Subject: Drumming cat for next season

Hello,

We sell battery toys through supermarkets and market stalls. For next season we need a musical figure: a standing cat in big shoes with a drum in front of it. When it is switched on it turns round and round on the spot, beats the drum with both arms in turn, plays tunes, and flashes lights in the drum and the shoes. We expect to sell 100,000 a year. It is a cheap product, so every piece and every minute of assembly counts.

It must be no taller than 210 mm, and nothing may sweep outside a circle of 200 mm as it turns, because shops show it running on a small tray. With batteries it should stay under 360 g. On fresh batteries we want 20 to 30 turns a minute and at least 120 beats a minute from each arm. The drumsticks should rise at least 35 mm, so that people see it from across the aisle.

It runs on three AA alkaline cells (IEC LR6, up to 14.5 mm across and 50.5 mm long), so 4.5 V, and may draw 1.4 W at most in normal play. The battery compartment must open only with a tool. One on/off switch is enough.

Children will use it indoors, on tables and hard floors. They will hold the figure while it runs, twist it, and hold or push its arms. None of that may strip or break the drive. It must also survive a push of 90 N straight down on the head, 20 N on either hand, and 20 N down on the middle of the drum. It has to stand by itself while it plays.

Please tell us what you propose, and where you are unsure.

Regards

---

**One motor for three motions**

The brief asks for three motions, a turn and two arm beats, at fixed speeds and at a low price. Separate motors for turning and drumming would each need gears, and the second would add about 17 g. The speeds never change relative to each other, so one motor can do it all.

The next choice is what stands still. A fixed base could hold the cells, but the current would then have to reach the turning figure through two sliding contacts that wear. I put the cells in the shoes and let the whole figure turn round a small disc that stands on the floor. No wire crosses a joint.

The motor is a stock 130 can, rated 6 V and 12,500 rpm. At 4.5 V it runs free at about 9,400 rpm, and I estimate 7,200 rpm at 0.3 mN m. Three spur meshes, 8:32, 10:30 and 10:40, give 48:1 at a cross shaft that carries the arms' cams: 150 beats a minute. A crown gear (10:20) turns the drive upright, and its pinion walks round a 30-tooth gear held by the disc. That makes 288:1, or 25 turns a minute.

At the disc the motor gives 0.3 × 288 = 86 mN m before losses. With 10% lost in each of five meshes and the arms' share taken off, 30 to 45 mN m is left. Turning freely takes about 3 mN m in the bearings. The disc's outer ring grips a smooth floor with perhaps 0.3 × 2.9 N × 21 mm = 18 mN m.

**What a child's hand does to the gears**

A 20 N sideways push on a fist, 56 mm ahead of the axis, twists the figure with 1,120 N mm. If the disc is held, a rigid drive would put 149 N on the output gear's teeth, at 7.5 mm radius, with module 0.5. So the disc is driven through a slip clutch: a coil spring presses the gear's face against six ridges with 35 degree flanks. I expect it to let go at 40 to 60 mN m, which is at most 8 N on a tooth.

The arms have the same problem. With a rigid link, 20 N on the fist puts 1,120 / 10.7 = 105 N on the push rod. That is 403 N mm at the cam shaft and 40 N on a nylon tooth 2 mm wide, roughly 100 MPa, and it would break. Instead each cam lifts a rod, and the rod lifts one finger of a torsion spring wound round the shoulder's rocker. The rocker follows the spring. If a child holds the arm, the spring just winds up: 27 N mm at most when the arm lies on the drum, so 2.5 N on the rod and about 10 N mm at the cam. The motor slows but keeps turning.

Each cam has a throw of 3.85 mm. That swings an arm through 40 degrees and lifts the stick's ball by 39 mm. Flats on opposite sides of the shaft set the cams half a turn apart. The last 0.4 mm of each rod's fall is idle, so the stick always reaches the drum.

**Ninety newtons on a 3 mm shaft**

A push on the head must not travel through gear teeth or press fits. It goes from the torso into the gear case, then through a shelf, a steel washer, the clutch hub and its sleeve to a collar on the output shaft, and down to the floor of the disc's bore. The sleeve's smallest section is 11.4 mm², so 90 N plus the toy's weight gives 8 MPa in acetal.

Leaning is worse. The load can move out to the disc's rim at 25 mm, and 90 × 25 = 2,250 N mm bends a 3 mm shaft to 850 MPa. The shaft is therefore boron steel hardened to 33 HRC, which yields near 940 MPa. The other shafts are plain headed wire.

**Cells under the toes**

Three cells side by side need a bay of 47 by 55 mm. With the shaft in the middle, the bay has to lie ahead of it, in the toes. With the drum in front as well, I estimate the centre of mass at 17 mm ahead of the axis. The 50 mm disc still holds it, with 8 mm to spare. Four toe posts catch the toy if it is pushed forward. The outer pair stands 54.5 mm ahead of the axis, 5.5 mm short of the drum's centre, and alone would let a push on the drum tip the toy over its toes. The front pair therefore stands at 62 mm, between the shoes' edge and the door's latch and screw. All four hang 1.4 mm off the floor so that they don't brake the turn, and shaft play and bending take about 0.6 mm of that.

The disc covers part of the battery door, so it is a stepped dish with a rim only 1.6 mm thick, and the rear cell swings in over it. That cell has to go in first and at a slant, which is the price of a disc wide enough to stand on. The door has tongues, a latch and a captive screw.

**Materials and tools**

At 100,000 a year the shells are injection moulded in ABS, mostly 1.8 mm thick. Head and torso split into front and rear halves, so the seam traps the shoulder journals and the neck without extra parts. The arms are cored from below. All of this needs 0.5 to 0.7 degrees of draft. The gear case is two acetal halves drawn along the cross shafts, and the shafts run directly in them. Acetal and nylon gears alternate, so no two of the same plastic mesh. Shafts are cold headed and contacts are stamped.

The arm plugs into its rocker with an 8.6 mm square peg. A 20 N sideways push gives 1,120 / 100 = 11 MPa in its section. The blended root will see perhaps three times that, an estimate to be tested.

The drum's middle lies 32.5 mm ahead of the face where its bracket is screwed to the torso. The push of 20 N gives 650 N mm, and the bracket's lamp tube alone, 8.4 mm outside and 6 mm inside, carries it at 15 MPa.

**Wiring**

One board stands in the heel with the melody chip, a polarity diode and a resettable fuse. Motor 0.18 A, speaker 0.07 A and three lamps at up to 15 mA make 0.295 A. Thirteen 28 AWG wires do the job. Those that stay in the sole are soldered. The leads to motor, speaker and drum lamp end in plugs of four, three and two ways, so they can't be swapped. A tube on the sole keeps all wires off the output shaft.

**Putting it together**

The gearbox is closed first, then gets its rods and cams. It is laid into the front torso with the arms and the finished head, and the rear torso closes over them. The shoe shell is screwed on from below, the three leads are plugged in, and the sole follows. The disc is pressed on from below, and cells and door go in last. All 27 screws are 2.3 mm tapping screws. For service, the sole comes off only after the disc has been pulled, so I treat the cells as the only service item.

**Against the brief**

- Height: met, 182.5 mm of 210.
- Swept circle: met, 178.4 mm of 200, at the front of the drum's lid.
- Mass: I estimate 295 g, and the finished parts may bring it to 320 g. To be weighed.
- Turning and beating: 25 turns and 150 beats a minute on fresh cells if the motor's load is 0.3 mN m, to be tested. Free turning needs far less, and unloaded it would reach 9,400 / 288 = 33 turns, over the 30 allowed. The load has to be measured, and a resistor in the motor's lead sized to suit. At 1.2 V a cell I expect about 18 turns and 110 beats.
- Stick rise: met, 39 mm for the 35 asked.
- Power: 4.5 × 0.295 = 1.3 W at the expected currents, close to the limit of 1.4 W, to be measured. If it is over, the lamps must be dimmed.
- Tool-only door, single switch: met, by the captive screw and one slide switch.
- Tunes and lights: met, with a melody chip, a speaker and three flashing lamps, one in the drum and one in each shoe.
- Cells: three LR6 fit the bay, whose troughs are 14.7 mm wide at the cells' middle, but the rear one's way in is tight. To be tested with the largest cells.
- Holding and twisting: clutch and arm springs limit the load. The clutch's slip torque is to be tested.
- 90 N on the head: the sleeve is safe, at 8 MPa where acetal yields near 60; disc, gear case and shells are to be tested. This holds for a straight push only. Leaned out to the rim, it is missed: the same 90 N puts about 63 MPa into the root of the disc's hub, more than ABS takes. The disc's 1.6 mm floor under the hub is bent harder still. Before release both must be thicker, and the sole's tube round the hub wider; by how much has to be worked out, as the battery bay lies close ahead. The model still has the thinner hub and floor and the narrower tube.
- 20 N on a hand: sideways the peg sees 11 MPa, where ABS takes about 40, but perhaps 34 at its root, to be tested. Downward the drum stops the ball, and the 5.2 mm stick holds, at 20 × 7 / 13.8 = 10 MPa. Upward, the arm meets its stop and the rocker's short tail takes about 85 N. To be tested.
- 20 N on the drum: the bracket's section holds, at 15 MPa of those 40; its screws and socket and the lid's 1.2 mm skin are to be tested. The front toe posts keep a free-standing toy up: when it has tilted until they touch, the drum's middle leans 1.2 mm past them, and 20 × 1.2 = 24 N mm stands against 2.9 × 42 = 122 N mm from the toy's weight.
- Standing while it plays: an estimated 8 mm margin, to be tested.
- Cost: not costed. Parts, tools and assembly time must be priced before release.

design.py (build123d, millimetres) builds the pieces and their assembly, and ends with product, the parts list, where each made piece names the folder of its shop programs. Its other words: bodies: what moves as one, the first standing still; joins: how the copies of a body hold; joints: a tree, each at 0 in the pose drawn; stops: copies that meet at the end of a range; couples: gears, screws, belts and cables; followers: pushed along until they touch; cables: drawn only; order: each copy with the way it comes from, and how far; show: about six seconds of the product at work; yearly: how many are made in a year; spec: the ratings, loads, sizes and flows of such a product; turn: leaves its place by turning; drives: what moves each axis; tools: tool points with their payload; tolerances: datums, sizes and fits that matter, by piece. Part 1 of 3:

FILE: design.py
"""Rotating drummer cat: one motor turns the figure on its disc and beats both arms. It faces +y."""
import math
from bisect import bisect
from functools import cache
from itertools import accumulate

from build123d import *


# Mouldings
WALL = 1.8  # shells
RIB = 1.2
DRAFT, LEAST_DRAFT = 0.7, 0.5  # degrees
SHUT_OFF = 5  # degrees that a window's edge leans where steel shuts on steel
CORNER_R, ROOT_R = 0.8, 0.5  # inside corners: between walls, and at the roots of ribs and bosses
PLAY = 0.1
LEAD_IN = 0.3
LIP_H, LIP_W = 1.2, 0.8  # step joint along the seam
WIRE_D, CLIP_L = 1, 2.6  # 28 AWG; a clip's slot is as wide as a wire, and pinches a pair one behind the other
SIDES = (1, -1)  # right, left
FRONT, REAR = 1, -1

# Tapping screws
SCREW_D, SCREW_L, SCREW_HEAD, SCREW_HEAD_H = 2.3, 8, 4.4, 1.9
FLANGE_SCREW_L, FLANGE_D = 6, 7
PILOT, SCREW_HOLE, BOSS_D, WELL_D = 1.8, 2.5, 4.8, 4.7
WELL_LIP_R = 0.25  # rounds the mouth of a well, where it meets the skin at a slant
NIP = 0.15  # a boss stands this much lower than the part that its flange screw holds down
DOOR_SCREW_L, DOOR_SCREW_NECK, CAPTIVE_HOLE = 12, 6.5, 2.1  # its plain neck lets it stay in the door

# Head
HEAD_R, HEAD_Z, CHIN_DROP = 36.5, 146, 39  # a ball, drawn out to an ellipse below its middle
HEAD_SCREW = (26, 165.5)  # x, z
GRILLE_Z, GRILLE_R, GRILLE_HOLE, GRILLE_HOLES = 138.5, 10, 2.5, 8
NECK_R, NECK_FLANGE_R, NECK_FLANGE_T, NECK_KEY = 19, 21.5, 1.6, 4
FACE = [(0, 166), (13, 165.5), (25, 161), (31, 152), (31.5, 141), (26, 129.5), (15, 122.5), (0, 120.5)]  # x, z
FACE_STEP, MOUTH_DEPTH, EYE_RISE = 0.4, 0.8, 0.9
MOUTH = [(0, 139.5), (10, 138.5), (19, 135.5), (11, 128), (0, 125)]
MUZZLE_AT, MUZZLE_HALF, MUZZLE_R = (0, 16.5, 147), 30, 22
EYE_AT, EYE_SIZE = (6.3, 165.5), (6, 7)
NOSE_AT, NOSE_R = (0, 36.5, 156.5), 5.3
WHISKERS = [((9, 152.5), (24, 155)), ((9, 148.5), (26, 147.5)), ((9, 144.5), (24, 140.5))]
WHISKER_W, WHISKER_DEPTH = 1, 0.4

# Torso
TORSO = [  # z, half width, depth in front, depth behind, fullness, cleft between the legs
    (40.5, 29, 18, 22, 3, 2), (45, 30.3, 22, 25, 2.7, 1), (50, 31.5, 25.5, 30, 2.4, 0), (57, 32.5, 28.5, 33.3, 2.25, 0),
    (67, 32.5, 30, 34.3, 2.25, 0), (78, 31.3, 30, 32.5, 2.35, 0), (88, 30.4, 29.3, 30.4, 2.4, 0), (98, 30.3, 27.3, 29, 2.4, 0),
    (106, 29.6, 25, 27.3, 2.3, 0), (110.5, 27.5, 24, 25.3, 2.2, 0), (114, 25, 23.3, 23.8, 2.05, 0)]
TORSO_Z = TORSO[0][0]
TORSO_SCREWS = [(19.5, 110.5), (27.5, 60.5)]  # x, z
COLLAR_R, COLLAR_Z, COLLAR_BEAD = 24, 115, 3
COLLAR_TOP = COLLAR_Z + COLLAR_BEAD
BELLY = [(0, 114), (21, 113), (24.5, 102), (25.5, 88), (24.5, 73), (17, 58.5), (0, 53)]  # x, z
BELLY_RISE = 0.4
SHOULDER_Z, SHOULDER_X, SHOULDER_D = 98, 31.5, 19.5  # SHOULDER_X: the pad's face at its bore
BELL_AT, BELL_R, BELL_SEAT = (0, 28, 102.5), 9.5, 24
BELL_KEY = 5.3  # pin above the screw
BELL_ROOM = 0.45  # round the bell in its socket: it clears the vestige of the gate
ANKLE_SCREWS = {FRONT: (22.8, 5.5), REAR: (13, -15.8)}  # x, y; they draw the shoes up against the torso's floor
ANKLE_BOSS_H = 7.6
TORSO_GATE_X, GATE_POCKET = 24, (5, 0.6)  # the gates lie under the torso's floor, over a pocket in the shoes' deck
BELLY_CLIP = (6, 19.6, 51)  # for the drum's lead

# Arms, about the shoulder axis, lowered
ARM = [  # y, inner x, outer x, underside, top, parting
    (-11.5, 28, 42, -1.2, 1.2, 0), (-10.5, 28, 44, -4.5, 4.5, 0.3), (-8, 27.5, 46, -7.8, 7.8, 0.7), (-3, 27, 48, -11, 10.3, 0.7),
    (3, 28, 50, -12.5, 9.7, -0.8), (9, 33, 51.8, -14, 6.8, -4), (16, 38, 53, -15.3, 3.5, -9), (24, 39, 52.5, -15.5, 1.3, -11.5),
    (34, 36.5, 49, -14, 0.7, -11), (44, 33, 44.5, -11, 1.5, -8.5), (49, 30.5, 43.7, -10.3, 3.3, -7.7), (55, 28.5, 42.5, -10.2, 4.5, -7.7),
    (60, 29, 41.5, -10.2, 3, -7.7), (62.5, 30.3, 40, -10, -1, -7.7), (63.5, 32, 38, -9, -6.2, -7.7)]
ARM_X = SHOULDER_X + PLAY  # the flat is coned from here; it meets the pad before the rocker meets the push rod
STICK_FROM, STICK_TO, STICK_D, BALL_R = (31, 56, -7.7), (18, 58, -7.7), 5.2, 4.7
STICK_ROOT, STICK_BLEND = (2.2, 7.2), 4  # where the stick leaves the fist and how thick it is there; the length of its blend
BALL_CORE = 2.55  # radius of the hole that cores the ball from below
PEG, PEG_L, PEG_CORNER, PEG_ROOT = 8.6, 7, 1.6, 0.8  # square peg, screwed into the rocker
ARM_RIBS = [(-4.2, 18, -8.5), (4, 3, -10), (55.2, 0, -9.6)]  # y, slant and lower edge: across the hollow, a triangle behind the peg and a brace behind the stick

# Drum
DRUM_Y, DRUM_TOP, LID_R, LID_H = 60, 84.5, 29, 9
BOWL_R, BOWL_Z, DRUM_WALL = 27.3, 73, 1.5  # BOWL_Z: centre of the dome
SKIN_DROP = 0.3  # the drum's skin lies inside a rim
DRUM_PEGS, DRUM_PEG_R, DRUM_PEG_D, DRUM_BOSS_D = 6, 24.3, 2.2, 4.4
PEG_FIT, PEG_ROOM = 0.05, 0.4  # one peg fits a round hole, and the opposite one a slot that points at it; the other four have room all round
BOWL_CHAMFER = 0.5  # leads the rim into the lid, and clears the lid's round corner
NOTE_LINES = [[(4.8, 9.3), (5.6, 15.3), (8.1, 14.2)], [(-8.5, 11.5), (-9.8, 13.9), (-11.8, 13.2), (-12.3, 11.4)],  # stems and flags sunk in the bowl, about its axis
              [(-16, 4), (-15.1, 5.8), (-17.6, 7.1), (-18.7, 4.5)], [(6, 0.9), (3.4, 1.1)]]
NOTE_RING, NOTE_W, NOTE_DEPTH = (-7, 2.6, 2.3), 0.7, 0.3  # x, y, r
LED_SEAT = 2  # how deep the lamp sits in the bracket
TENON_Z, TENON_Y, TENON_PITCH, TENON_D = 67, 27.5, 6.5, 8.4  # bracket into the belly

# Shoes
SOLE_Z = 9
SHOE = [  # round the right shoe: x, y, height of the rim, its share of the way to the ridge, fullness
    (-1, 65, 42, 1, 3.3), (8, 70.3, 42, 1, 2.9), (19, 72.6, 42, 1, 2.7), (30, 69, 42, 1, 2.6), (38.2, 60, 42, 1, 2.35), (42, 47, 42, 1, 2.15),
    (40.7, 32, 41, 1, 2.1), (37.6, 18, 37, 0.6, 2.6), (35.8, 7, 30.5, 0.25, 4), (35.2, -4, 30, 0.22, 4.5), (33, -14.5, 34.5, 0.25, 5), (25, -22.3, 38, 0.28, 5),
    (13, -25, 38.5, 0.28, 5), (1, -23.5, 37, 0.28, 5), (-9, -15, 36, 0.4, 4), (-12, 5, 37, 0.7, 3.5), (-11, 28, 41, 1, 3.3), (-9, 51, 42, 1, 3.3)]
RIDGE = ((14, -4, 38), (18, 43, 42))  # the line along the top of the shoe
WELT, CLEFT_R = 0.8, 1  # CLEFT_R: at the bottom of the cleft between the toes
WELT_TOP = [(75, 12), (28, 12), (12, 16.5), (-28, 17)]  # y, z
ANKLE = (28, 17, 21.3, 3, 2.2)  # half width, depth in front, depth behind, fullness, cleft
DECK_Z = TORSO_Z - 0.2
THROAT, THROAT_Y = (40, 22), -1.5  # opening between shoes and torso
KERB_TOP = TORSO_Z + WALL + 0.5  # the kerb round it centres the shoes
SHOE_STARS, STAR_R = [(31, 21.5), (33.5, 30), (34.5, 45), (31.5, 56.5), (25, 62.5)], 2.6
TOE_STARS, TOE_STAR_R = [(26, 50.5), (19.5, 52)], 1.8
SHOE_MOON = (34.2, 37)
LACE_X, LACE_Y, LACE_W, LACE_RISE = (11, 26), (42, 33.5, 25), 1.6, 0.6

# Sole and battery bay
SOLE_TOP = SOLE_Z + WALL
SOLE_SCREWS = [(36.7, 49.3), (-36.7, 49.3), (32, 15.5)]
SOLE_SEAT = SOLE_Z + 2.4  # under the screw heads
GATE_RELIEF, GATE_RELIEF_R = (40.9, 44.5), 10  # a scallop in the shell's wall clears the vestige of the gate on the sole's rim
POSTS, POST_D, POST_FOOT = [(34, 54.5), (29.5, 62)], 5, (6.6, 0.5)  # the front pair stands ahead of the drum's centre
POST_LIFT = 1.4  # the posts clear the floor, or they would brake the turn; the output shaft's play and bending take 0.6 of it
VENTS, VENT_D = [(26.2, -1.5), (27.8, -6.7), (26.2, -11.9)], 2
CELL_D, CELL_L, TROUGH_W = 14.3, 50.3, 14.7  # IEC LR6, which is 14.5 x 50.5 at most
CELL_PITCH, BAY_Y, CELL_Z = 15.9, 32, 18.2
BAY_HALF, BAY_W, BAY_TOP, BAY_WALL = 27.7, 47, 25.7, 1.5
ROOF_Z = BAY_TOP + BAY_WALL
DIVIDER_T, DIVIDER_X = 1.3, (22, 15, -15, -22)
DIVIDERS = [(BAY_Y + CELL_PITCH / 2, (15.5, CELL_Z, CELL_Z, 15.5)),  # y, and z of the edge at each x
            (BAY_Y - CELL_PITCH / 2, (23, 23, 21, 17.2))]  # the rear one is cut shorter, so that the rear cell swings in over the disc from its spring
DOOR_HALF, DOOR_W, DOOR_T = 28.7, 48.6, 1.5
DOOR_END_GAP = 0.4  # it clears the vestige of the door's gate; the tongues centre the door
DOOR_SEAT = SOLE_Z + DOOR_T
DOOR_SCREW, EAR_W, EAR_H = (-19, 60.2), 7.6, 1.4
LATCH_X, LATCH_W, LATCH_Y, THUMB_W, THUMB_Y = 18.6, 12.4, 61.2, 8.2, 66.5
TONGUE_HALF, TONGUE_W, LATCH_T = 22, 9, 1.1
CONTACT_T, CONTACT_H, CONTACT_W, BUTTON_D, BUTTON_H, TAG_W, TAG_L = 0.4, 14.8, 12, 2.2, 0.9, 3.2, 5
CONTACT_R, TAG_HOLE, TAG_HOLE_Y = 1, 1.5, CONTACT_H / 2 + TAG_L - 1.6
BARB = [(0, 2.5), (0.3, 2.8), (0.3, 3.4), (0, 5.5)]  # on both edges of a contact: out and along
CONTACT_X = BAY_HALF - CONTACT_T  # their faces
LIP_X, RAMP_Z = CONTACT_X - RIB - 0.15, (13.5, 15)  # the lips that hold the contacts keep a reversed cell off them, and ramp up from the bay's mouth
CHANNEL_X, CHANNEL_W = (CONTACT_X, DOOR_HALF - 0.15), 7.6  # opens the slot behind the middle of each bridge, where it would be a fin of steel
MARK, MARK_SIGN, MARK_W, MARK_DEPTH = (25, 7), (17, 2.1), 0.6, 0.3  # in each trough a cell's outline, and its signs: x and radius
CELL_SPRING_D, CELL_SPRING_WIRE, CELL_SPRING_FREE = 4.8, 0.4, 9  # wound narrow, as the coiler can't turn the last coil in to the pole
CELL_SPRING_L = 2 * CONTACT_X - BUTTON_H - CELL_L
SWITCH_AT, SWITCH_RECESS, RECESS_DEPTH = (-26.5, -4.8), (10, 12.6), 2.4
KNOB, KNOB_FLANGE, OVERTRAVEL = (5.4, 6.2), 15.4, 0.4
SWITCH_L, SWITCH_W, SWITCH_H, SWITCH_TRAVEL, SWITCH_LEVER, SWITCH_PITCH = 12.7, 6.9, 8, 4, (4, 3, 4), 4.7
KNOB_Z = SOLE_Z + RECESS_DEPTH + 1.3  # underside of its flange
SWITCH_Z = KNOB_Z + 1.4
SWITCH_SCREW = (SWITCH_AT[0] + 5.9, SWITCH_AT[1])
BOARD, BOARD_Y = (36, 23, 1.6), -15  # stands in the heel
BOARD_Z = SOLE_TOP + BOARD[1] / 2
SHOE_LED = (18, 36, ROOF_Z + 3.3)
LED_D, LED_FLANGE, LED_L, LED_LEGS, LED_PITCH = 5, 5.8, 8.6, 4, 2.54
PRONG_Y, PRONG_L, PRONG_BARB, ROOF_CLIP_Y = SHOE_LED[1] + 2.1, 1.4, 0.3, 25  # each shoe lamp's snap, and the clip for its leads
PRONG_TOP, PRONG_TAPER = SHOE_LED[2] + 2.8, 3.5  # the prongs widen toward their roots by so many degrees, and the window under them with them

# Disc
DISC_R, DISC_T = 25, 1.6
DISC_RECESS = [(16.2, 0), (13.2, 4), (10.6, 4), (10.2, 5.3), (8, 5.3), (6.8, 6.3)]  # r, z
HUB_D, HUB_TOP = 7, 17
GUARD_BORE = [(4.2, SOLE_Z), (4.1, HUB_TOP + 1), (2.3, HUB_TOP + 4), (2.1, 41.7)]  # r, z: a tube on the sole keeps the wires off hub and shaft, and runs clear of both

# Gear train, greased: 8:32, 10:30 and 10:40 give 48:1 at the cams; 10:20 and 10:30 give 288:1 at the disc
MODULE, SHIFT, BACKLASH = 0.5, 0.3, 0.04  # pinions are shifted out and wheels in; BACKLASH is added to each centre distance, and the bores' play adds the rest
MOTOR_TEETH, PINION, FIRST_TEETH, SECOND_TEETH, CAM_TEETH, CROWN_TEETH, OUTPUT_TEETH = 8, 10, 32, 30, 40, 20, 30
PIN_D, SHAFT_D, RUN, PRESS = 2, 3, 0.12, 0.02  # running bores are RUN wider; pressed ones are PRESS narrower


def centres(teeth, other):
    return MODULE * (teeth + other) / 2 + BACKLASH


def between(a, b, from_a, from_b):
    """The upper of the two places that lie at these distances from a and b."""
    span = math.dist(a, b)
    turn = math.atan2(b[1] - a[1], b[0] - a[0]) + math.acos((from_a ** 2 + span ** 2 - from_b ** 2) / (2 * from_a * span))
    return a[0] + from_a * math.cos(turn), a[1] + from_a * math.sin(turn)


CAM_AT = (centres(PINION, OUTPUT_TEETH), 74)  # y, z of the shafts that lie along x
MOTOR_AT = (-15, 75)
FIRST_AT = (MOTOR_AT[0] + centres(MOTOR_TEETH, FIRST_TEETH), MOTOR_AT[1])
SECOND_AT = between(FIRST_AT, CAM_AT, centres(PINION, SECOND_TEETH), centres(PINION, CAM_TEETH))
MOTOR_X, MOTOR_PINION_X, FIRST_X, SECOND_X, CAM_GEAR_X = 8.3, 11, 9, 6.3, 3.8  # their left faces; the motor's front
MOTOR_PINION_W, FIRST_W, SECOND_W, CAM_GEAR_W, WHEEL_W = 4, 3, 3.2, 3, 2  # widths of the pinions and wheels
END_PLAY = 0.15
# The motor and its seat follow the data sheet of the stocked 130, 6 V, 12500 rpm: a boss of 6.1 at each end, and tags on the end cap
MOTOR_D, MOTOR_FLATS, MOTOR_L, MOTOR_CAP, MOTOR_BOSS, MOTOR_SHAFT_L, MOTOR_TAG = 20.1, 15.1, 25, 5, 6.1, 9, 6.6
GEAR_PIN_X, GEAR_PIN_L, GEAR_PIN_HOLE, GEAR_POST_D = 1, 16, 2.06, 4  # the first two gears run free on pins that stand deep in posts of the left case, and the right case shuts them in
CAM_SHAFT_L, CAM_FLAT = 48, 0.5  # a flat at each end, on opposite sides, sets the cams half a turn apart
CAM_SEAT_D, CAM_HUB_D, CAM_HUB_L, CAM_COLLAR = 2.3, 5.8, 2, (3.6, 0.8)  # the gear's knurled seat is thicker than the journals, and ends at a collar
CAM_COLLAR_X = CAM_GEAR_X + CAM_GEAR_W + WHEEL_W + CAM_HUB_L
CROWN_Z, CROWN_FACE, CROWN_R = 55, 5, (5, 5.8, 6)  # its underside; width of its pinion; radii of its teeth's ends and of its rim
CROWN_TIP, CROWN_ROOT, CROWN_BACKLASH = 2.2, 3.3, 0.14  # tips and roots lie so far under the cam shaft
CROWN_RIM_Z = CAM_AT[1] - CROWN_ROOT - WHEEL_W
CROWN_JOURNAL_D, CROWN_STEP_D, CROWN_STEP_Z = 6.6, 8.4, 63.2  # its stem runs in a shelf of the case, and its step rests there
CROWN_PIN_Z, CROWN_PIN_L, CROWN_PIN_HEAD = 44.9, 15.6, (3.6, 0.8)  # its head lies under the case's floor

# Output shaft and slip clutch, greased: 7.6 N at the crests, on flanks of 35 degrees at radius 5.2, lets go at 40 to 60 mN m
# The hub's sleeve stands on the shaft's collar, so the figure's weight and the pressing of the disc go from case to shaft through solid shoulders
SHAFT_Z, SHAFT_TOP = DISC_RECESS[-1][1] + DISC_T, 66.5
SHAFT_COLLAR_Z, SHAFT_COLLAR = 46.7, (6.8, 1.2)
OUTPUT_Z, OUTPUT_W = 56, 2.5
CLUTCH_D, CLUTCH_H, CLUTCH_SLEEVE_D = 11, 4, 5.2
CLUTCH_TEETH, CLUTCH_TOOTH_H, CLUTCH_FLANK, CLUTCH_TOOTH_R = 6, 0.7, 35, (3.4, 5.2)
CLUTCH_SPRING_D, CLUTCH_SPRING_WIRE, CLUTCH_SPRING_FREE = 6.7, 0.6, 13.9
CLUTCH_SPRING_Z = SHAFT_COLLAR_Z + SHAFT_COLLAR[1]
WASHER = (3.2, 7, 0.5)  # ISO 7089 M3
WASHER_Z = OUTPUT_Z + OUTPUT_W + CLUTCH_H

# Gear case, split at x = 0
CASE_ROOM = [(-22.9, 64.7), (-9.3, 64.7), (-9.3, 54), (-4.7, 46.5), (13.5, 46.5), (21.2, 69), (21.2, 79.3), (6, 91.7), (-4, 91.7), (-9, 85.3), (-22.9, 85.3)]  # y, z
CASE_WALL, CASE_X, BEARING_L, BEARING_R = 1.5, 18.3, 3.3, SHAFT_D / 2 + 1.4
CASE_BEND_R, CASE_EDGE_R, POCKET_R, WEB_R = (1.6, 2), 1.8, 1.1, 0.4  # the wall's bends inside and outside; its outer edge; where webs meet; their ends
CASE_SCREWS = [((-10.6, 47.4), (-8, 49)), ((-12.3, 90), (-10, 87)), ((16.5, 89.3), (14.5, 86.7))]  # each ear's screw and root
EAR_T = 2.4
MOUNT_Z, MOUNT_X, MOUNT_D, MOUNT_RIB = (52, 84), 24.4, 4.6, (1.4, 8.4)  # pegs that the torso's ribs clamp without play
MOTOR_CLIP, SPEAKER_CLIP_Z = (-19.5, 65), (68, 82)  # on the left wall: y, z; on the back

# Cams, push rods and rockers
THROW, CAM_BASE, CAM_W = 3.85, 2.5, 2  # the arms beat through 40 degrees
CAM_ROOM = 0.6  # round each cam's sweep
CAM_PRESS, CAM_BAND = 0.08, 0.035  # no knurl holds the cams, so their bores are this much narrower than the shaft, and are moulded within plus or minus the band
IDLE = 0.4  # a rod falls this much further when its stick has met the drum
ROD_SPARE = 0.5  # its slots let it rise this much further than the cam lifts it
ROD_X, ROD_T, ROD_W, ROD_NECK, GUIDE_Z, GUIDE_D = CASE_X + 0.2, 1.5, 9.6, 8.4, 58, 4.6  # the neck always lies beside the rocker's hub, which keeps it from under the lever
CAM_X = ROD_X + ROD_T + 2 * END_PLAY
LEVER_L, LEVER_T, LEVER_W, TAIL_L, TAIL_TAPER = 12.3, 5, 3, 13.5, 15
JOURNAL_D, JOURNAL_PLAY, ROCKER_HUB_D, SOCKET_X = 14, 0.3, 15.6, 27.5

# Arm springs. Each is coiled round a rocker's hub, and presses its two fingers on lever and tail with 14 N mm; the arm takes 4 to lift.
# The rod lifts the front finger. An arm that is held or pushed down only winds the spring, to 27 N mm on the drum: 2.5 N on the rod, 10 mN m at the cam
ARM_SPRING_WIRE, ARM_SPRING_R, ARM_SPRING_PITCH, ARM_SPRING_TURNS, ARM_SPRING_PRELOAD = 0.7, 8.7, 0.8, 2, 45  # whole turns; degrees
ARM_SPRING_Z, FINGER_BEND, FINGER_TIPS = LEVER_W + 0.9, 1.2, (-7, 0.3)  # from the rocker's inner face; the front finger reaches well past the rod, as it tilts under load
FINGER = (10.7, (LEVER_T + ARM_SPRING_WIRE) / 2)
TAIL_APEX, REAR_FINGER_X = -TAIL_L - LEVER_T / 2 / math.sin(math.radians(TAIL_TAPER)), -9.6  # where the tail's flanks would meet
REAR_FINGER = (REAR_FINGER_X, (REAR_FINGER_X - TAIL_APEX) * math.tan(math.radians(TAIL_TAPER)) + ARM_SPRING_WIRE / 2 / math.cos(math.radians(TAIL_TAPER)))
HALF_SWING = math.degrees(math.asin((THROW - IDLE / 2) / FINGER[0]))
OVERSWING = 6  # degrees that a hand can raise an arm further, to its stop
STRIKER = (STICK_TO[1] + BALL_CORE, math.sqrt(BALL_R ** 2 - BALL_CORE ** 2) - STICK_TO[2])  # the ball's lowest point, ahead of and below the shoulder
DIP = math.degrees(math.asin((SHOULDER_Z - DRUM_TOP + SKIN_DROP) / math.hypot(*STRIKER)) - math.atan(STRIKER[1] / STRIKER[0]))  # of an arm that rests on the drum
ROD_TOP = SHOULDER_Z - CAM_AT[1] - THROW - IDLE / 2 + FINGER[1] * math.cos(math.radians(HALF_SWING)) - ARM_SPRING_WIRE / 2

# Speaker
SPEAKER_D, SPEAKER_H, SPEAKER_RIM, SPEAKER_Y, SPEAKER_SCREW_X = 28, 5, 1.1, -24, 16.6

SLOPE, LEAST_SLOPE, SHUT_SLOPE = (math.tan(math.radians(angle)) for angle in (DRAFT, LEAST_DRAFT, SHUT_OFF))
X, Y, Z = Vector(1, 0, 0), Vector(0, 1, 0), Vector(0, 0, 1)
LOW = (Align.CENTER, Align.CENTER, Align.MIN)
HIGH = (Align.CENTER, Align.CENTER, Align.MAX)


# Shapes that several pieces share

def pin(d, at, way, length, draft=0):
    """A round boss or hole, d across at its start, that widens by the draft as it runs."""
    end = d / 2 + length * math.tan(math.radians(draft))
    place = Plane(origin=at, z_dir=way)
    return Solid.make_cone(d / 2, end, length, place) if draft else Solid.make_cylinder(d / 2, length, place)


def post(d, at, way, length, draft=DRAFT, root=ROOT_R):
    """A boss, d across at its tip, that runs to a wall and is blended into it."""
    r = d / 2 + length * math.tan(math.radians(draft))
    with BuildPart() as boss:
        with BuildSketch(Plane.XZ) as profile:
            Polygon((0, 0), (d / 2, 0), (r, length), (r + root + 0.1, length), (r + root + 0.1, length + 0.3), (0, length + 0.3), align=None)
            fillet(profile.vertices().sort_by_distance((r, length, 0))[0], root)
        revolve(axis=Axis.Z)
    return Plane(origin=at, z_dir=way) * boss.part


def pilot(at, way, depth):
    """The cored hole for a tapping screw."""
    return pin(PILOT + 0.05, at, way, depth, -LEAST_DRAFT)


def block(xs, ys, zs):
    return Solid.make_box(*(max(v) - min(v) for v in (xs, ys, zs)), Plane(origin=(min(xs), min(ys), min(zs))))


def rib(xs, ys, zs, along, draft=DRAFT):
    """A block that has its sizes at the first of its two values along "x", "y" or "z", and widens by the draft toward the second."""
    k, spans, ends = "xyz".index(along), (xs, ys, zs), []
    u, v = (k + 1) % 3, (k + 2) % 3
    for level in spans[k]:
        more = abs(level - spans[k][0]) * math.tan(math.radians(draft))
        (u0, u1), (v0, v1) = ((min(spans[i]) - more, max(spans[i]) + more) for i in (u, v))
        corners = [{k: level, u: p, v: q} for p, q in ((u0, v0), (u1, v0), (u1, v1), (u0, v1))]
        ends.append(Wire.make_polygon([(c[0], c[1], c[2]) for c in corners]))
    return Solid.make_loft(ends, ruled=True)


def layer(z0, z1, reach=45):
    """All between two heights at the seam y = 0. It thins by the draft toward the front and the back."""
    less = reach * math.tan(math.radians(LEAST_DRAFT))
    corners = [(0, z0), (reach, z0 + less), (reach, z1 - less), (0, z1), (-reach, z1 - less), (-reach, z0 + less)]
    return Solid.extrude(Face(Wire.make_polygon([(-reach, y, z) for y, z in corners])), X * 2 * reach)


def notches(part):
    """The sharp inside corners of a part."""
    sides, solid = {}, part.solid()
    for face in solid.faces():
        for edge in face.edges():
            sides.setdefault(edge, []).append(face.normal_at(edge @ 0.5))
    return ShapeList(edge for edge, (a, *b) in sides.items() if b and a.dot(b[0]) < 0.9 and solid.is_inside(edge @ 0.5 + (a - b[0]).normalized() * 0.05))


def about(middle, size):
    return middle - size / 2, middle + size / 2


def smooth(rows, count):
    """Rows at even steps, on curves through the given ones that never overshoot them."""
    steps = [math.hypot(b[0] - a[0], max(abs(v - u) for u, v in zip(a[1:], b[1:]))) for a, b in zip(rows, rows[1:])]
    rates = [[(v - u) / h for u, v in zip(a, b)] for a, b, h in zip(rows, rows[1:], steps)]
    slopes = [rates[0], *([2 * p * q / (p + q) if p * q > 0 else 0 for p, q in zip(a, b)] for a, b in zip(rates, rates[1:])), rates[-1]]
    run, out = [0, *accumulate(steps)], []
    for i in range(count):
        s = run[-1] * i / (count - 1)
        k = min(bisect(run, s), len(steps)) - 1
        t, h = (s - run[k]) / steps[k], steps[k]
        out.append([(1 + 2 * t) * (1 - t) ** 2 * a + t * (1 - t) ** 2 * h * p + t * t * (3 - 2 * t) * b + t * t * (t - 1) * h * q
                    for a, b, p, q in zip(rows[k], rows[k + 1], slopes[k], slopes[k + 1])])
    return out


def spaced(points, count):
    """Points at even distances along a finely drawn line."""
    run, out = [0, *accumulate((b - a).length for a, b in zip(points, points[1:]))], []
    for i in range(count):
        s = run[-1] * i / (count - 1)
        k = min(bisect(run, s), len(points) - 1) - 1
        out.append(points[k] + (points[k + 1] - points[k]) * ((s - run[k]) / (run[k + 1] - run[k])))
    return out


def arch(middle, across, up, fullness, cleft=0, count=15):
    """Half an oval from middle + across over middle + up to middle - across, whose sides lean in. Fullness 2 is an ellipse."""
    lean, fine = min(2 * SLOPE * up.length / across.length, 0.5), []
    for k in range(241):
        c, s = math.cos(k * math.pi / 240), math.sin(k * math.pi / 240) if k < 240 else 0
        u, v = math.copysign(abs(c) ** (2 / fullness), c), s ** (2 / fullness)
        dent = cleft / up.length * math.exp(-(u / 0.22) ** 2)
        fine.append(middle + across * (u * (1 - lean * v)) + up * (v * (1 - dent)))
    points = spaced(fine, count)
    step = (points[1] - points[0]).length
    ways = [(up * way - across * lean).normalized() * step for way in (1, -1)]
    return Edge.make_spline(points, ways, parameters=list(range(count)), scale=False)


def closed(edge, *corners):
    """The edge, shut by straight lines from its end through the corners."""
    points = [edge @ 1, *corners, edge @ 0]
    return Wire([edge, *(Edge.make_line(a, b) for a, b in zip(points, points[1:]))])


def flowing(half, y):
    """A closed line at y that flows through the points (x, z) and their mirror images."""
    points = [*half, *((-x, z) for x, z in half[-2:0:-1])]
    return Edge.make_spline([Vector(x, y, z) for x, z in points], periodic=True)


def figure(half, y0, y1):
    """A prism along y with such an outline."""
    return Solid.extrude(Face(Wire([flowing(half, y0)])), Y * (y1 - y0))


def star(r):
    with BuildSketch() as outline:
        Polygon(*((k % 2 * 0.55 * r + (1 - k % 2) * 1.1 * r) * Y.rotate(Axis.Z, 36 * k) for k in range(10)), align=None)
        fillet(outline.vertices(), 0.25)
    return outline.sketch


def moon(r):
    with BuildSketch() as outline:
        Circle(r)
        with Locations((0, 0.8 * r)):
            Circle(0.9 * r, mode=Mode.SUBTRACT)
        fillet([v for v in outline.vertices() if v.Y > 0.1], 0.25)
    return outline.sketch


def square_peg(more, at, way, x_dir):
    """The arm's drive square, from its root along way, with two flats on x_dir. It tapers, and is blended at its root."""
    blend = [(PEG_ROOT * (1 - math.sin(t)), PEG_ROOT * (1 - math.cos(t))) for t in (math.radians(a) for a in (90, 60, 30, 0))]
    with BuildPart() as peg:
        for along, grow in ((-0.6, PEG_ROOT), *blend, (PEG_L, 0)):
            with BuildSketch(Plane(origin=Vector(at) + way * along, x_dir=x_dir, z_dir=way)):
                side = PEG + more + 2 * (grow - along * SLOPE)
                RectangleRounded(side, side, PEG_CORNER + grow)
        loft(ruled=True)
    return peg.part


def funnel(d, at, way, deep=LEAD_IN):
    """The lead-in of a hole of d that starts at this point."""
    return pin(d + 1.4 * deep, at, way, deep, -35)


def wire_clip(tip, way, across, length):
    """Two posts with a wire's width between them, from their tips along way."""
    place = Plane(origin=tip, z_dir=way, x_dir=across)
    return [place * rib((s * (WIRE_D / 2 + 0.03), s * (WIRE_D / 2 + RIB)), about(0, 2.4), (0, length), "z", LEAST_DRAFT) for s in SIDES]


def stroke(a, b, width):
    """A line with round ends, as a face."""
    with BuildSketch() as outline:
        SlotCenterPoint(((a[0] + b[0]) / 2, (a[1] + b[1]) / 2), b, width)
    return outline.sketch


# The skin

def head_line(inset, z0):
    """The head's outline at the seam on its right, from height z0 to the crown."""
    r, drop = HEAD_R - inset, CHIN_DROP - inset
    start = math.asin((z0 - HEAD_Z) / drop)
    turns = [start + (math.pi / 2 - start) * k / 16 for k in range(17)]
    points = [Vector(r * math.cos(t), 0, HEAD_Z + (r if t > 0 else drop) * math.sin(t)) for t in turns]
    return Edge.make_spline(points, [Vector(-r * math.sin(start), 0, drop * math.cos(start)), X * -r], parameters=turns, scale=False)


@cache
def head_body(inset, side, z0=COLLAR_TOP + PLAY):
    line = head_line(inset, z0)
    return Solid.revolve(Face(closed(line, Vector(0, 0, z0))), 180, Axis((0, 0, 0), Z * side))


def face_cone(y0, y1, count=48):
    """From the head's centre through the face's outline, so that the step round the face stands square to the skin."""
    outline, rays = flowing(FACE, 0), []
    for k in range(count):
        x, _, up = outline @ (k / count) - Z * HEAD_Z
        y = HEAD_R * math.sqrt(1 - (x / HEAD_R) ** 2 - (up / (HEAD_R if up > 0 else CHIN_DROP)) ** 2)
        rays.append(Vector(x, y, up) / y)
    return Solid.make_loft([Wire([Edge.make_spline([Z * HEAD_Z + ray * y for ray in rays], periodic=True)]) for y in (y0, y1)], ruled=True)


def muzzle(inset, lift=0):
    with BuildPart() as oval:
        with BuildSketch(Plane(origin=Vector(MUZZLE_AT) + Z * lift)):
            Ellipse(MUZZLE_HALF - inset, MUZZLE_R - inset)
            split(bisect_by=Plane.XZ)
        revolve(axis=Axis(Vector(MUZZLE_AT) + Z * lift, X))
    return oval.part


def torso_rows(inset):
    rows, out = smooth(TORSO, 22), []
    for k, row in enumerate(rows):
        a, b = rows[max(k - 1, 0)], rows[min(k + 1, len(rows) - 1)]
        out.append((row[0], *(row[i] - inset * math.hypot(1, (b[i] - a[i]) / (b[0] - a[0])) for i in (1, 2, 3)), *row[4:]))
    return out


@cache
def torso_body(inset, side, past=0):
    """Half the torso, inset from its skin; past: how far it reaches over the seam."""
    return Solid.make_loft([closed(arch(Vector(0, -side * past, z), X * half, Y * side * ((front if side == FRONT else rear) + past), fullness, cleft * (side == REAR), 21))
                            for z, half, front, rear, fullness, cleft in torso_rows(inset)])


def shoe_stations(inset, z0):
    """The right shoe's outline at the floor of the shell, inset."""
    points = [Vector(x, y, z0) for x, y, *_ in SHOE]
    return [p + (points[k - 1] - points[(k + 1) % len(points)]).normalized().cross(Z) * -inset for k, p in enumerate(points)]


def shoe_ring(points):
    """A closed curve through the stations, starting at the inner side."""
    points = points[-3:] + points[:-3]
    return Wire([Edge.make_spline(points, periodic=True, parameters=list(range(len(points) + 1)))])


@cache
def shoe_body(inset, z0=SOLE_Z):
    """The right shoe, which reaches over the middle: lines rise from each station to the ridge, and rings are laid through them."""
    heel, toe = (Vector(p) - Z * inset for p in RIDGE)
    along, lines = (toe - heel) / (toe.Y - heel.Y), []
    for foot, (_, y, rim, share, fullness) in zip(shoe_stations(inset, z0), SHOE):
        top = heel + along * min(max(0.8 * (y - 20) + 20 - heel.Y, 0), toe.Y - heel.Y)
        out = Vector(foot.X - top.X, foot.Y - top.Y).normalized()
        top, fine = top + X * out.X + along * out.Y, []
        rim = top.Z if share == 1 else rim - inset
        for k in range(61):
            u = share * (1 - math.cos(k * math.pi / 80) ** (2 / fullness)) if k < 40 else share + (1 - share) * (k - 40) / 20
            v = math.sin(min(k, 40) * math.pi / 80) ** (2 / fullness)
            rise = max(2 * u - 1, 0)
            high = z0 + v * (rim + (top.Z - rim) * rise * rise * (3 - 2 * rise) - z0)
            u += (1 - u) * 0.04 * v
            fine.append(Vector(foot.X + (top.X - foot.X) * u, foot.Y + (top.Y - foot.Y) * u, high))
        lines.append(spaced(fine[:41] if share == 1 else fine, 17))
    return Solid.make_loft([shoe_ring(list(ring)) for ring in zip(*lines)])


def shoe_slab(inset, z0, z1):
    """The right shoe's outline from z0 to z1, leaning in."""
    return Solid.make_loft([shoe_ring(shoe_stations(inset + (z - z0) * 2 * SLOPE, z)) for z in (z0, z1)], ruled=True)


def ankle_ring(inset, z):
    half, front, rear, fullness, cleft = ANKLE
    more = (DECK_Z - z) * 3 * SLOPE - inset
    return Wire([arch(Z * z, X * (half + more), Y * (front + more), fullness), arch(Z * z, X * -(half + more), Y * -(rear + more), fullness, cleft, 21)])


def ankle_body(inset, z0, z1, r=0):
    """r: the radius of its upper edge."""
    body = Solid.make_loft([ankle_ring(inset, z) for z in (z0, z1 - r)], ruled=True)
    if r:
        turns = [math.radians(angle) for angle in range(0, 91, 15)]
        body = body.fuse(Solid.make_loft([ankle_ring(inset + r * (1 - math.cos(t)), z1 - r * (1 - math.sin(t))) for t in turns]))
    return body


def arm_rows():
    return smooth(ARM, 34)


@cache
def arm_body():
    rings = []
    for y, x0, x1, under, top, part in arm_rows():
        middle, half = Vector((x0 + x1) / 2, y, part), X * (x1 - x0) / 2
        rings.append(Wire([arch(middle, half, Z * (top - part), 2.8, count=13), arch(middle, -half, Z * (under - part), 3.6, count=13)]))
    return Solid.make_loft(rings)


@cache
def arm_room():
    """The hollow under the arm; its ends lean in."""
    flat = smooth([(y, max(x0, ARM_X * (y < 20)), *rest) for y, x0, *rest in ARM], 34)  # clear of the shoulder's flat
    rows, rings = [row for row in flat if ARM[0][0] + 3 < row[0] < ARM[-1][0] - 2.5], []
    for k, (y, x0, x1, under, top, part) in enumerate(rows):
        x0, x1, low = x0 + WALL + 0.2, x1 - WALL - 0.1 * (part - under), min(row[3] for row in ARM) - 2
        roof, flare = top - WALL - 0.3, (part - low) * 2 * SLOPE
        lean = Y * 2 * SLOPE * (1 - 2 * k / (len(rows) - 1))
        edge = arch(Vector((x0 + x1) / 2, y, part), X * (x1 - x0) / 2, (Z + lean) * (roof - part), 2.8, count=13)
        rings.append(closed(edge, *(Vector(x, y, part) + (Z + lean) * (low - part) for x in (x0 - flare, x1 + flare))))
    return Solid.make_loft(rings)


# Head and torso: front and rear shells that meet at y = 0

def seam_band(outer, inner, y0, y1):
    """The strip between two lines in the seam's plane, from y0 to y1, on the right and on the left."""
    strip = Face(Wire([outer, Edge.make_line(outer @ 1, inner @ 1), inner, Edge.make_line(inner @ 0, outer @ 0)]))
    right = Solid.extrude(strip.moved(Pos(0, y0, 0)), Y * (y1 - y0))
    return [right, right.mirror(Plane.YZ)]


def head_band(inset, width, longer, y0, y1):
    """Below and above the screws."""
    spans = [(start - longer, end + longer) for start, end in ((0.06, 0.52), (0.7, 0.96))]
    return [band for span in spans for band in seam_band(*(head_line(inset + more, COLLAR_TOP + 1).trim(*span) for more in (0, width)), y0, y1)]


def torso_band(inset, width, z0, z1, y0, y1):
    lines = (Edge.make_spline([(half, 0, z) for z, half, *_ in torso_rows(inset + more) if z0 <= z <= z1]) for more in (0, width))
    return seam_band(*lines, y0, y1)


def tower(x, z, d, side, toward, length=26):
    """A screw's boss that starts at the seam, and reaches sideways into the wall beside it."""
    rings = []
    for y in (0, side * length):
        outline = stroke((0, 0), toward, d + 2 * abs(y) * SLOPE) if toward else Face(Wire.make_circle(d / 2 + abs(y) * SLOPE))
        rings.append((Plane.XZ.offset(-y) * Pos(x, z) * outline).wires()[0])
    return Solid.make_loft(rings, ruled=True)


def screw_well(x, z):
    return [pin(WELL_D, (x, -WALL, z), -Y, 40, 0.5), pin(SCREW_HOLE, (x, 1, z), -Y, WALL + 2)]


def well_mouths(part, screws):
    """Where the wells break through the skin."""
    def on_well(point):
        return point.Y < -2 * WALL and min(math.dist((abs(point.X), point.Z), at) for at in screws) < WELL_D / 2 + 0.4

    return [edge for edge in part.edges().filter_by(GeomType.BSPLINE) if all(on_well(edge @ t) for t in (0, 0.5, 1))]


def half_turn(points, side):
    """A profile (r, z), turned about the figure's axis through the front or the rear."""
    return Solid.revolve(Face(Wire.make_polygon([(r, 0, z) for r, z in points])), 180, Axis((0, 0, 0), Z * side))


def half_disc(r, z0, z1, side):
    return half_turn([(0, z0), (r, z0), (r, z1), (0, z1)], side)


def head_shell(side):
    """Half the head with its neck, whose flange hooks under the collar."""
    floor, bore = COLLAR_TOP + PLAY, NECK_R - WALL
    flange = COLLAR_TOP - WALL - PLAY
    with BuildPart() as shell:
        add(head_body(0, side) & layer(floor, 200))
        add(head_body(WALL, side, floor + 1) & layer(floor + WALL, 200), mode=Mode.SUBTRACT)
        add(half_disc(NECK_R, flange - 1, floor + 1, side))
        add(half_disc(NECK_FLANGE_R, flange - 3, flange + 1, side) & layer(flange - NECK_FLANGE_T, flange))
        add(pin(2 * bore, (0, 0, flange - 2), Z, 10), mode=Mode.SUBTRACT)
        fillet(notches(shell.part), ROOT_R)
    return shell.part


def make_rear_head():
    x, z = HEAD_SCREW
    seat = (0, SPEAKER_Y + SPEAKER_RIM - NIP, GRILLE_Z)
    with BuildPart() as head:
        add(head_shell(REAR))
        add(pin(SPEAKER_D + 2.3, seat, -Y, 16, DRAFT).cut(pin(SPEAKER_D - 1.2, seat, -Y, 16, -DRAFT)) & head_body(WALL / 2, REAR))  # speaker seat
        fillet(notches(head.part), ROOT_R)
        inside = [tower(s * x, z, WELL_D + 2 * RIB, REAR, None) for s in SIDES]
        inside += [pin(BOSS_D, Vector(seat) + X * s * SPEAKER_SCREW_X, -Y, 12, DRAFT) for s in SIDES]
        add([feature & head_body(WALL / 2, REAR) for feature in inside])
        add(pin(SPEAKER_D + 0.2, (0, SPEAKER_Y, GRILLE_Z), Y, 3), mode=Mode.SUBTRACT)
        add([pilot(Vector(seat) + X * s * SPEAKER_SCREW_X, -Y, FLANGE_SCREW_L + 0.7) for s in SIDES], mode=Mode.SUBTRACT)
        add([cut for s in SIDES for cut in screw_well(s * x, z)], mode=Mode.SUBTRACT)
        add(head_band(WALL / 2 - 0.04, 1.3, 0.01, 1, -LIP_H - PLAY), mode=Mode.SUBTRACT)  # rebate
        with Locations(Plane.XZ.offset(HEAD_R - 3) * Pos(0, GRILLE_Z)):
            Cylinder(GRILLE_HOLE / 2, 10, mode=Mode.SUBTRACT)
            with PolarLocations(GRILLE_R, GRILLE_HOLES):
                Cylinder(GRILLE_HOLE / 2, 10, mode=Mode.SUBTRACT)
        add(block(about(0, NECK_KEY + 0.2), (-NECK_R - 0.1, -NECK_FLANGE_R - 1), (COLLAR_Z - 2, COLLAR_TOP - 1)), mode=Mode.SUBTRACT)  # clocks it
        fillet(well_mouths(head.part, [HEAD_SCREW]), WELL_LIP_R)
    return head.part


def make_front_head():
    x, z = HEAD_SCREW
    ahead = Plane.XZ.offset(-HEAD_R - 6)
    with BuildPart() as head:
        add(head_shell(FRONT))
        add(face_cone(5, 45).cut(head_body(FACE_STEP, FRONT)), mode=Mode.SUBTRACT)
        add(muzzle(0).cut(head_body(WALL / 2, FRONT)) & figure(FACE, 19, 45))
        with BuildSketch(ahead, mode=Mode.PRIVATE) as eyes:
            with Locations(*((s * EYE_AT[0], EYE_AT[1]) for s in SIDES)):
                Ellipse(*EYE_SIZE)
        add([(Solid.extrude(eye, Y * -22) & head_body(-EYE_RISE, FRONT)).cut(head_body(WALL / 2, FRONT)) for eye in eyes.sketch.faces()])
        add(figure(MOUTH, 20, 45).cut(head_body(MOUTH_DEPTH, FRONT)), mode=Mode.SUBTRACT)
        lines = [stroke((s * a[0], a[1]), (s * b[0], b[1]), WHISKER_W) for a, b in WHISKERS for s in SIDES]
        lines.append(stroke((0, NOSE_AT[2] - NOSE_R - 1), (0, MOUTH[0][1] + 2), WHISKER_W))
        add(Compound([Solid.extrude((ahead * line).face(), Y * -22) for line in lines]).cut(muzzle(WHISKER_DEPTH)), mode=Mode.SUBTRACT)
        add(muzzle(WALL + 0.7, 1.8) & block((-40, 40), (20, 45), (120, 170)), mode=Mode.SUBTRACT)
        with Locations(Plane(origin=NOSE_AT, z_dir=Y)):
            Sphere(NOSE_R, arc_size1=0, align=None)
            Sphere(NOSE_R - WALL, arc_size1=0, align=None, mode=Mode.SUBTRACT)
        add(pin(2 * NOSE_R, NOSE_AT, -Y, 6, DRAFT).cut(head_body(WALL / 2, FRONT), muzzle(WALL + 0.4, 1.8)))
        add(pin(2 * (NOSE_R - WALL), NOSE_AT, -Y, 8, DRAFT), mode=Mode.SUBTRACT)
        add([tower(s * x, z, BOSS_D, FRONT, (s * 1.6, 1.2)) & head_body(WALL / 2, FRONT) for s in SIDES])
        add([pilot((s * x, 0, z), Y, 11) for s in SIDES], mode=Mode.SUBTRACT)
        add(head_band(WALL / 2, LIP_W, 0, 0, -LIP_H))  # lip
    return head.part


def collar_room(more, side):
    r = COLLAR_R + more
    return half_turn([(0, COLLAR_Z - 4), (r - 3.5, COLLAR_Z - 4), (r, COLLAR_Z - 1), (r, COLLAR_TOP), (0, COLLAR_TOP)], side) & layer(0, COLLAR_TOP - WALL + more)


@cache
def torso_core(side):
    """The room inside half the torso, to the middle of its wall: ribs and bosses end here."""
    return torso_body(WALL / 2, side).fuse(collar_room(WALL / 2, side))


def ankle_holes(side):
    """The pilots for the ankle's screws; in front, a second hole cores each long boss out."""
    x, y = ANKLE_SCREWS[side]
    return [(s * x, y + ahead) for s in SIDES for ahead in ((0, BOSS_D) if side == FRONT else (0,))]

def torso_shell(side):
    """Half the torso with collar, shoulder bearings, and the ribs that carry the gear case."""
    room = torso_body(WALL, side, 1) & layer(TORSO_Z + WALL, COLLAR_Z - 1.5)
    with BuildPart() as shell:
        add(torso_body(0, side))
        with BuildSketch(Plane.XZ):
            with Locations((0, COLLAR_Z)):
                Rectangle(COLLAR_R, 2 * COLLAR_BEAD, align=(Align.MIN, Align.CENTER))
            with Locations((COLLAR_R, COLLAR_Z)):
                Circle(COLLAR_BEAD)
        revolve(axis=Axis((0, 0, 0), Z * side), revolution_arc=180)
        for s in SIDES:
            with BuildSketch(Plane.XZ):  # the pad that the arm lies against
                with Locations((0, SHOULDER_Z)):
                    Polygon((s * 22, 0), (s * SHOULDER_X, 0), (s * SHOULDER_X, JOURNAL_D / 2), (s * (SHOULDER_X - 0.1), SHOULDER_D / 2), (s * 22, SHOULDER_D / 2 + 0.5), align=None)
            revolve(axis=Axis((0, 0, SHOULDER_Z), X * -side), revolution_arc=180)
        add(layer(TORSO_Z + 0.02, COLLAR_TOP - 0.02), mode=Mode.INTERSECT)
        add(room, mode=Mode.SUBTRACT)
        add(collar_room(0, side), mode=Mode.SUBTRACT)
        r, under = NECK_R + PLAY, COLLAR_TOP - WALL  # the neck's hole, whose chamfers clear the neck's round corners
        add(turned([(0, under - ROOT_R), (r + 2 * ROOT_R, under - ROOT_R), (r, under + ROOT_R), (r, COLLAR_TOP - ROOT_R), (r + ROOT_R, COLLAR_TOP), (0, COLLAR_TOP)]), mode=Mode.SUBTRACT)
        inside = [rib((s * SOCKET_X, s * 34), (0, side * 30), about(SHOULDER_Z, ROCKER_HUB_D + 1), "y", 0.5) for s in SIDES]  # thrust faces
        spans = [(MOUNT_Z[0] - MOUNT_RIB[1] / 2, TORSO_SCREWS[1][1]), about(MOUNT_Z[1], MOUNT_RIB[1])]  # the lower ribs run up into the hips' bosses
        inside += [rib((s * MOUNT_X, s * (MOUNT_X + MOUNT_RIB[0])), (0, side * 30), zs, "y", 0.5) for s in SIDES for zs in spans]
        x, y = ANKLE_SCREWS[side]
        inside += [rib(about(s * x, BOSS_D), (y - side * BOSS_D / 2, side * 30), (TORSO_Z + 1.3, TORSO_Z + ANKLE_BOSS_H), "y", 0.5) for s in SIDES]
        add([feature & torso_body(WALL / 2, side) for feature in inside])
        with Locations(Plane.YZ * Pos(0, SHOULDER_Z)):
            Cylinder((JOURNAL_D + JOURNAL_PLAY) / 2, 80, mode=Mode.SUBTRACT)
        with Locations(*(Plane.YZ * Pos(0, z) for z in MOUNT_Z)):
            Cylinder(MOUNT_D / 2, 2 * (MOUNT_X + MOUNT_RIB[0] + 0.1), mode=Mode.SUBTRACT)
        add([pilot((*at, TORSO_Z), Z, ANKLE_BOSS_H - 1) for at in ankle_holes(side)], mode=Mode.SUBTRACT)
        add(throat(PLAY, TORSO_Z - 1, TORSO_Z + WALL + 0.5), mode=Mode.SUBTRACT)
        chamfer([e for e in shell.edges(Select.LAST) if e.center().Z < TORSO_Z + LEAD_IN and abs(e.center().Y) > 1], LEAD_IN)  # clears the kerb's round root
    return shell.part


def throat(more, z0, z1, draft=0):
    """The opening between shoes and torso. Its sides lean in toward the front and the back."""
    wide, deep = THROAT
    with BuildPart() as opening:
        with BuildSketch(Plane.XY.offset(z0)) as outline:
            x, y0, y1 = wide / 2 + more, *about(THROAT_Y, deep + 2 * more)
            right = [(x - abs(y) * SHUT_SLOPE, y) for y in (y0, 0, y1)]
            Polygon(*right, *((-x, y) for x, y in reversed(right)), align=None)
            fillet([v for v in outline.vertices() if abs(v.Y) > 1], 4 + more)
        extrude(amount=z1 - z0, taper=draft)
    return opening.part


TORSO_LIPS = [(44, 56), (65, 88)]  # from and to


def make_rear_torso():
    stop = SHOULDER_Z - TAIL_L * math.sin(math.radians(HALF_SWING + OVERSWING)) - LEVER_T / 2
    with BuildPart() as torso:
        add(torso_shell(REAR))
        inside = [tower(s * x, z, WELL_D + 2 * RIB, REAR, None, 30) for x, z in TORSO_SCREWS for s in SIDES]
        for s in SIDES:  # a shelf on a gusset stops the tail of each rocker
            inside += [rib((s * CAM_X, s * 34), (3 - TAIL_L, -30), (stop - 2.2, stop), "y", 0.5),
                       rib(about(s * (CAM_X + LEVER_W / 2), RIB), (3 - TAIL_L, -30), (stop - 6.5, stop - 1), "y", 0.5)]
        add([feature & torso_core(REAR) for feature in inside])
        add(block(about(0, NECK_KEY), (-NECK_R - 0.3, -COLLAR_R - 0.5), (COLLAR_Z - 0.3, COLLAR_TOP - 1)))  # key for the neck
        add([cut for x, z in TORSO_SCREWS for s in SIDES for cut in screw_well(s * x, z)], mode=Mode.SUBTRACT)
        add([band for z0, z1 in TORSO_LIPS for band in torso_band(WALL / 2 - 0.04, 1.3, z0 - 3, z1 + 3, 1, -LIP_H - PLAY)], mode=Mode.SUBTRACT)  # rebate
        fillet(well_mouths(torso.part, TORSO_SCREWS), WELL_LIP_R)
    return torso.part


def tenon(more, y0, y1, draft=DRAFT):
    """The drum's bracket: a tube for the lamp between two screw bosses."""
    rings = []
    for y in (y0, y1):
        grow = more + abs(y - y0) * math.tan(math.radians(draft))
        with BuildSketch(Plane.XZ.offset(-y)) as outline:
            with Locations((0, TENON_Z)):
                Circle(TENON_D / 2 + grow)
                SlotCenterToCenter(2 * TENON_PITCH, BOSS_D + 2 * grow)
        rings.append(outline.sketch.wires()[0])
    return Solid.make_loft(rings, ruled=True)


def make_front_torso():
    bell = Vector(0, BELL_SEAT, BELL_AT[2])
    with BuildPart() as torso:
        add(torso_shell(FRONT))
        add((figure(BELLY, 8, 40) & torso_body(-BELLY_RISE, FRONT)).cut(torso_body(WALL / 2, FRONT), block((-40, 40), (0, 40), (COLLAR_Z - 2.2, 130))))
        inside = [tower(s * x, z, BOSS_D, FRONT, (s * 2.5, 0) if z < SHOULDER_Z else None) for x, z in TORSO_SCREWS for s in SIDES]
        inside += [rib((s * x, s * (x + 8)), (0, 26), about(z, RIB), "y", 0.5) for x, z in TORSO_SCREWS[:1] for s in SIDES]  # tie the upper bosses to the wall
        inside.append(pin(2 * (BELL_R + BELL_ROOM) + 2.6, bell - Y * WALL, Y, 10, DRAFT))  # behind the bell's socket
        inside.append(tenon(1.6, TENON_Y - WALL, 33))  # behind the drum's socket
        inside += wire_clip(BELLY_CLIP, Y, X, 8)
        add([feature & torso_core(FRONT) for feature in inside])
        add([pilot((s * x, 0, z), Y, 12.5) for x, z in TORSO_SCREWS for s in SIDES], mode=Mode.SUBTRACT)
        add([pin(2 * (BELL_R + BELL_ROOM), bell, Y, 10, DRAFT), tenon(PLAY, TENON_Y, 34)], mode=Mode.SUBTRACT)
        add([pin(2 * (CAM_BASE + 2 * THROW + CAM_ROOM), (s * ROD_X, *CAM_AT), X * s, CAM_X + CAM_W + CAM_ROOM - ROD_X) for s in SIDES], mode=Mode.SUBTRACT)  # room for the cams
        add(pin(LED_FLANGE, (0, TENON_Y, TENON_Z), Y, LED_SEAT - PLAY, -LEAST_DRAFT))  # shuts the drum's lamp in
        holes = [(0, BELL_AT[2], SCREW_HOLE), (0, BELL_AT[2] + BELL_KEY, 2.1), (0, TENON_Z, LED_FLANGE - 2), *((s * TENON_PITCH, TENON_Z, SCREW_HOLE) for s in SIDES)]
        add([pin(d, (x, 18, z), Y, 14) for x, z, d in holes], mode=Mode.SUBTRACT)
        add([band for z0, z1 in TORSO_LIPS for band in torso_band(WALL / 2, LIP_W, z0, z1, 0, -LIP_H)])  # lip
    return torso.part


def make_bell():
    """Its origin is the centre of the ball, and z points ahead."""
    rim = BELL_AT[1] - BELL_SEAT
    with BuildPart() as bell:
        for r, mode in ((BELL_R, Mode.ADD), (BELL_R - DRUM_WALL, Mode.SUBTRACT)):
            with BuildSketch(Plane.XZ):
                with BuildLine():
                    dome = CenterArc((0, 0), r, 0, 90)
                    Polyline(dome @ 1, (0, -rim), (r + rim * SLOPE, -rim), dome @ 0)
                make_face()
            revolve(axis=Axis.Z, mode=mode)
        with BuildSketch(Plane.XY.offset(0.9)):  # the band round its waist
            with Locations((BELL_R - 1.05, 1)):
                Circle(0.8)
        revolve(axis=Axis((0, 0, 0.9), -Y), revolution_arc=180)
        add(pin(BOSS_D, (0, 0, -rim), Z, rim + BELL_R - 1, DRAFT))
        add(pin(2, (0, BELL_KEY, -rim - 1.5), Z, rim + 8, 0.5))  # key
        add(pilot((0, 0, -rim), Z, rim + BELL_R - 1.8), mode=Mode.SUBTRACT)
        with BuildSketch(Plane.XY.offset(BELL_R), mode=Mode.PRIVATE) as slit:  # sound hole and slit
            with Locations((0, -4)):
                Circle(1.3)
            add(stroke((0, -4), (0, -7), 1))
        add(Solid.extrude(slit.sketch.face(), Z * -BELL_R).cut(Solid.make_sphere(BELL_R - 0.6)), mode=Mode.SUBTRACT)
    return bell.part


def make_right_arm():
    stick, (root, thick) = Vector(STICK_TO) - Vector(STICK_FROM), STICK_ROOT
    along = Plane(origin=STICK_FROM, x_dir=stick, z_dir=Z)
    with BuildPart() as arm:
        add(arm_body())
        add(Solid.revolve(Face(Wire.make_polygon([(20, 0, 0), (ARM_X, 0, 0), (ARM_X + 0.5, 0, 20), (20, 0, 20)])), 360, Axis.X), mode=Mode.SUBTRACT)  # flat to the shoulder
        with BuildSketch(along):
            with BuildLine():
                neck = (root + STICK_BLEND, STICK_D / 2)
                TangentArc(neck, (root, thick / 2), tangent=(-1, 0))
                Polyline((root, thick / 2), (root - WALL, thick / 2 + 0.1), (root - WALL, 0), (stick.length, 0), (stick.length, STICK_D / 2), neck)
            make_face()
        revolve(axis=Axis(STICK_FROM, stick))
        with Locations(STICK_TO):
            Sphere(BALL_R)
        add(square_peg(0, X * ARM_X, -X, Y.rotate(Axis.X, DIP - HALF_SWING)))
        chamfer(arm.faces().filter_by(Plane.YZ).sort_by_distance((ARM_X - PEG_L, 0, 0))[0].edges(), 0.4)
        ribs = [Pos(ARM_X, y) * Rot(0, 0, slant) * rib((-10, 30), about(0, RIB), (edge, 12), "z", 0.5) for y, slant, edge in ARM_RIBS]
        add(arm_room().cut(*ribs), mode=Mode.SUBTRACT)
        add(pilot(X * (ARM_X - PEG_L), X, SCREW_L), mode=Mode.SUBTRACT)
        add(pin(2 * BALL_CORE, Vector(STICK_TO) - Z * BALL_R, Z, BALL_R + 2, -DRAFT), mode=Mode.SUBTRACT)
    return arm.part


def make_left_arm():
    with BuildPart() as arm:
        add(make_right_arm().mirror(Plane.YZ))
    return arm.part


# Drum

BOWL_TOP = DRUM_TOP - DRUM_WALL
DRUM_BOSSES = [Vector(0, DRUM_Y, 0) + X.rotate(Axis.Z, 360 / DRUM_PEGS * k) * DRUM_PEG_R for k in range(DRUM_PEGS)]


def bowl_body(inset):
    r = BOWL_R - inset
    with BuildPart() as body:
        with BuildSketch(Plane.XZ.offset(-DRUM_Y)):
            with BuildLine():
                dome = CenterArc((0, BOWL_Z), r, -90, 89)
                Polyline(dome @ 1, (r + (BOWL_TOP - BOWL_Z) * SLOPE, BOWL_TOP), (0, BOWL_TOP), dome @ 0)
            make_face()
        revolve(axis=Axis((0, DRUM_Y, 0), Z))
    return body.part


def bowl_motifs():
    """Holes that throw spots of light on the floor."""
    with BuildSketch() as motifs:
        with Locations((0, DRUM_Y + 14), (12, DRUM_Y - 8), (-12, DRUM_Y - 8)):  # the two at the back
            add(star(3))
        with Locations((-9, DRUM_Y + 9.5)):  # a drop
            Circle(2.2)
            add(stroke((0, 0), (0.5, 2.4), 1.8))
        with Locations((15, DRUM_Y + 6)):  # a bean
            with Locations((1.2, 1.4), (-1.2, -1.4)):
                Circle(2.1)
        with Locations((7, DRUM_Y + 2)):  # a note's head
            SlotOverall(5.5, 4, rotation=90)
        with Locations((0, DRUM_Y - 3.5)):
            add(star(2.2))
    return motifs.sketch


def bowl_notes():
    with BuildSketch(Plane(origin=(0, DRUM_Y, BOWL_Z - BOWL_R - 1))) as notes:
        with Locations(NOTE_RING[:2]):
            Circle(NOTE_RING[2] + NOTE_W / 2)
            Circle(NOTE_RING[2] - NOTE_W / 2, mode=Mode.SUBTRACT)
        add([stroke(a, b, NOTE_W) for line in NOTE_LINES for a, b in zip(line, line[1:])])
    return notes.sketch


def peg_socket(k):
    """For the lid's pegs: the first is a close hole, the one across from it a slot, the others are wide."""
    close, wide = DRUM_PEG_D + PEG_FIT, DRUM_PEG_D + PEG_ROOM
    with BuildPart() as hole:
        with BuildSketch(Plane(origin=DRUM_BOSSES[k] + Z * BOWL_TOP, x_dir=X, z_dir=-Z)):
            if k == DRUM_PEGS / 2:
                SlotOverall(wide, close)
            else:
                Circle((wide if k else close) / 2)
        extrude(amount=15, taper=LEAST_DRAFT)
    return hole.part
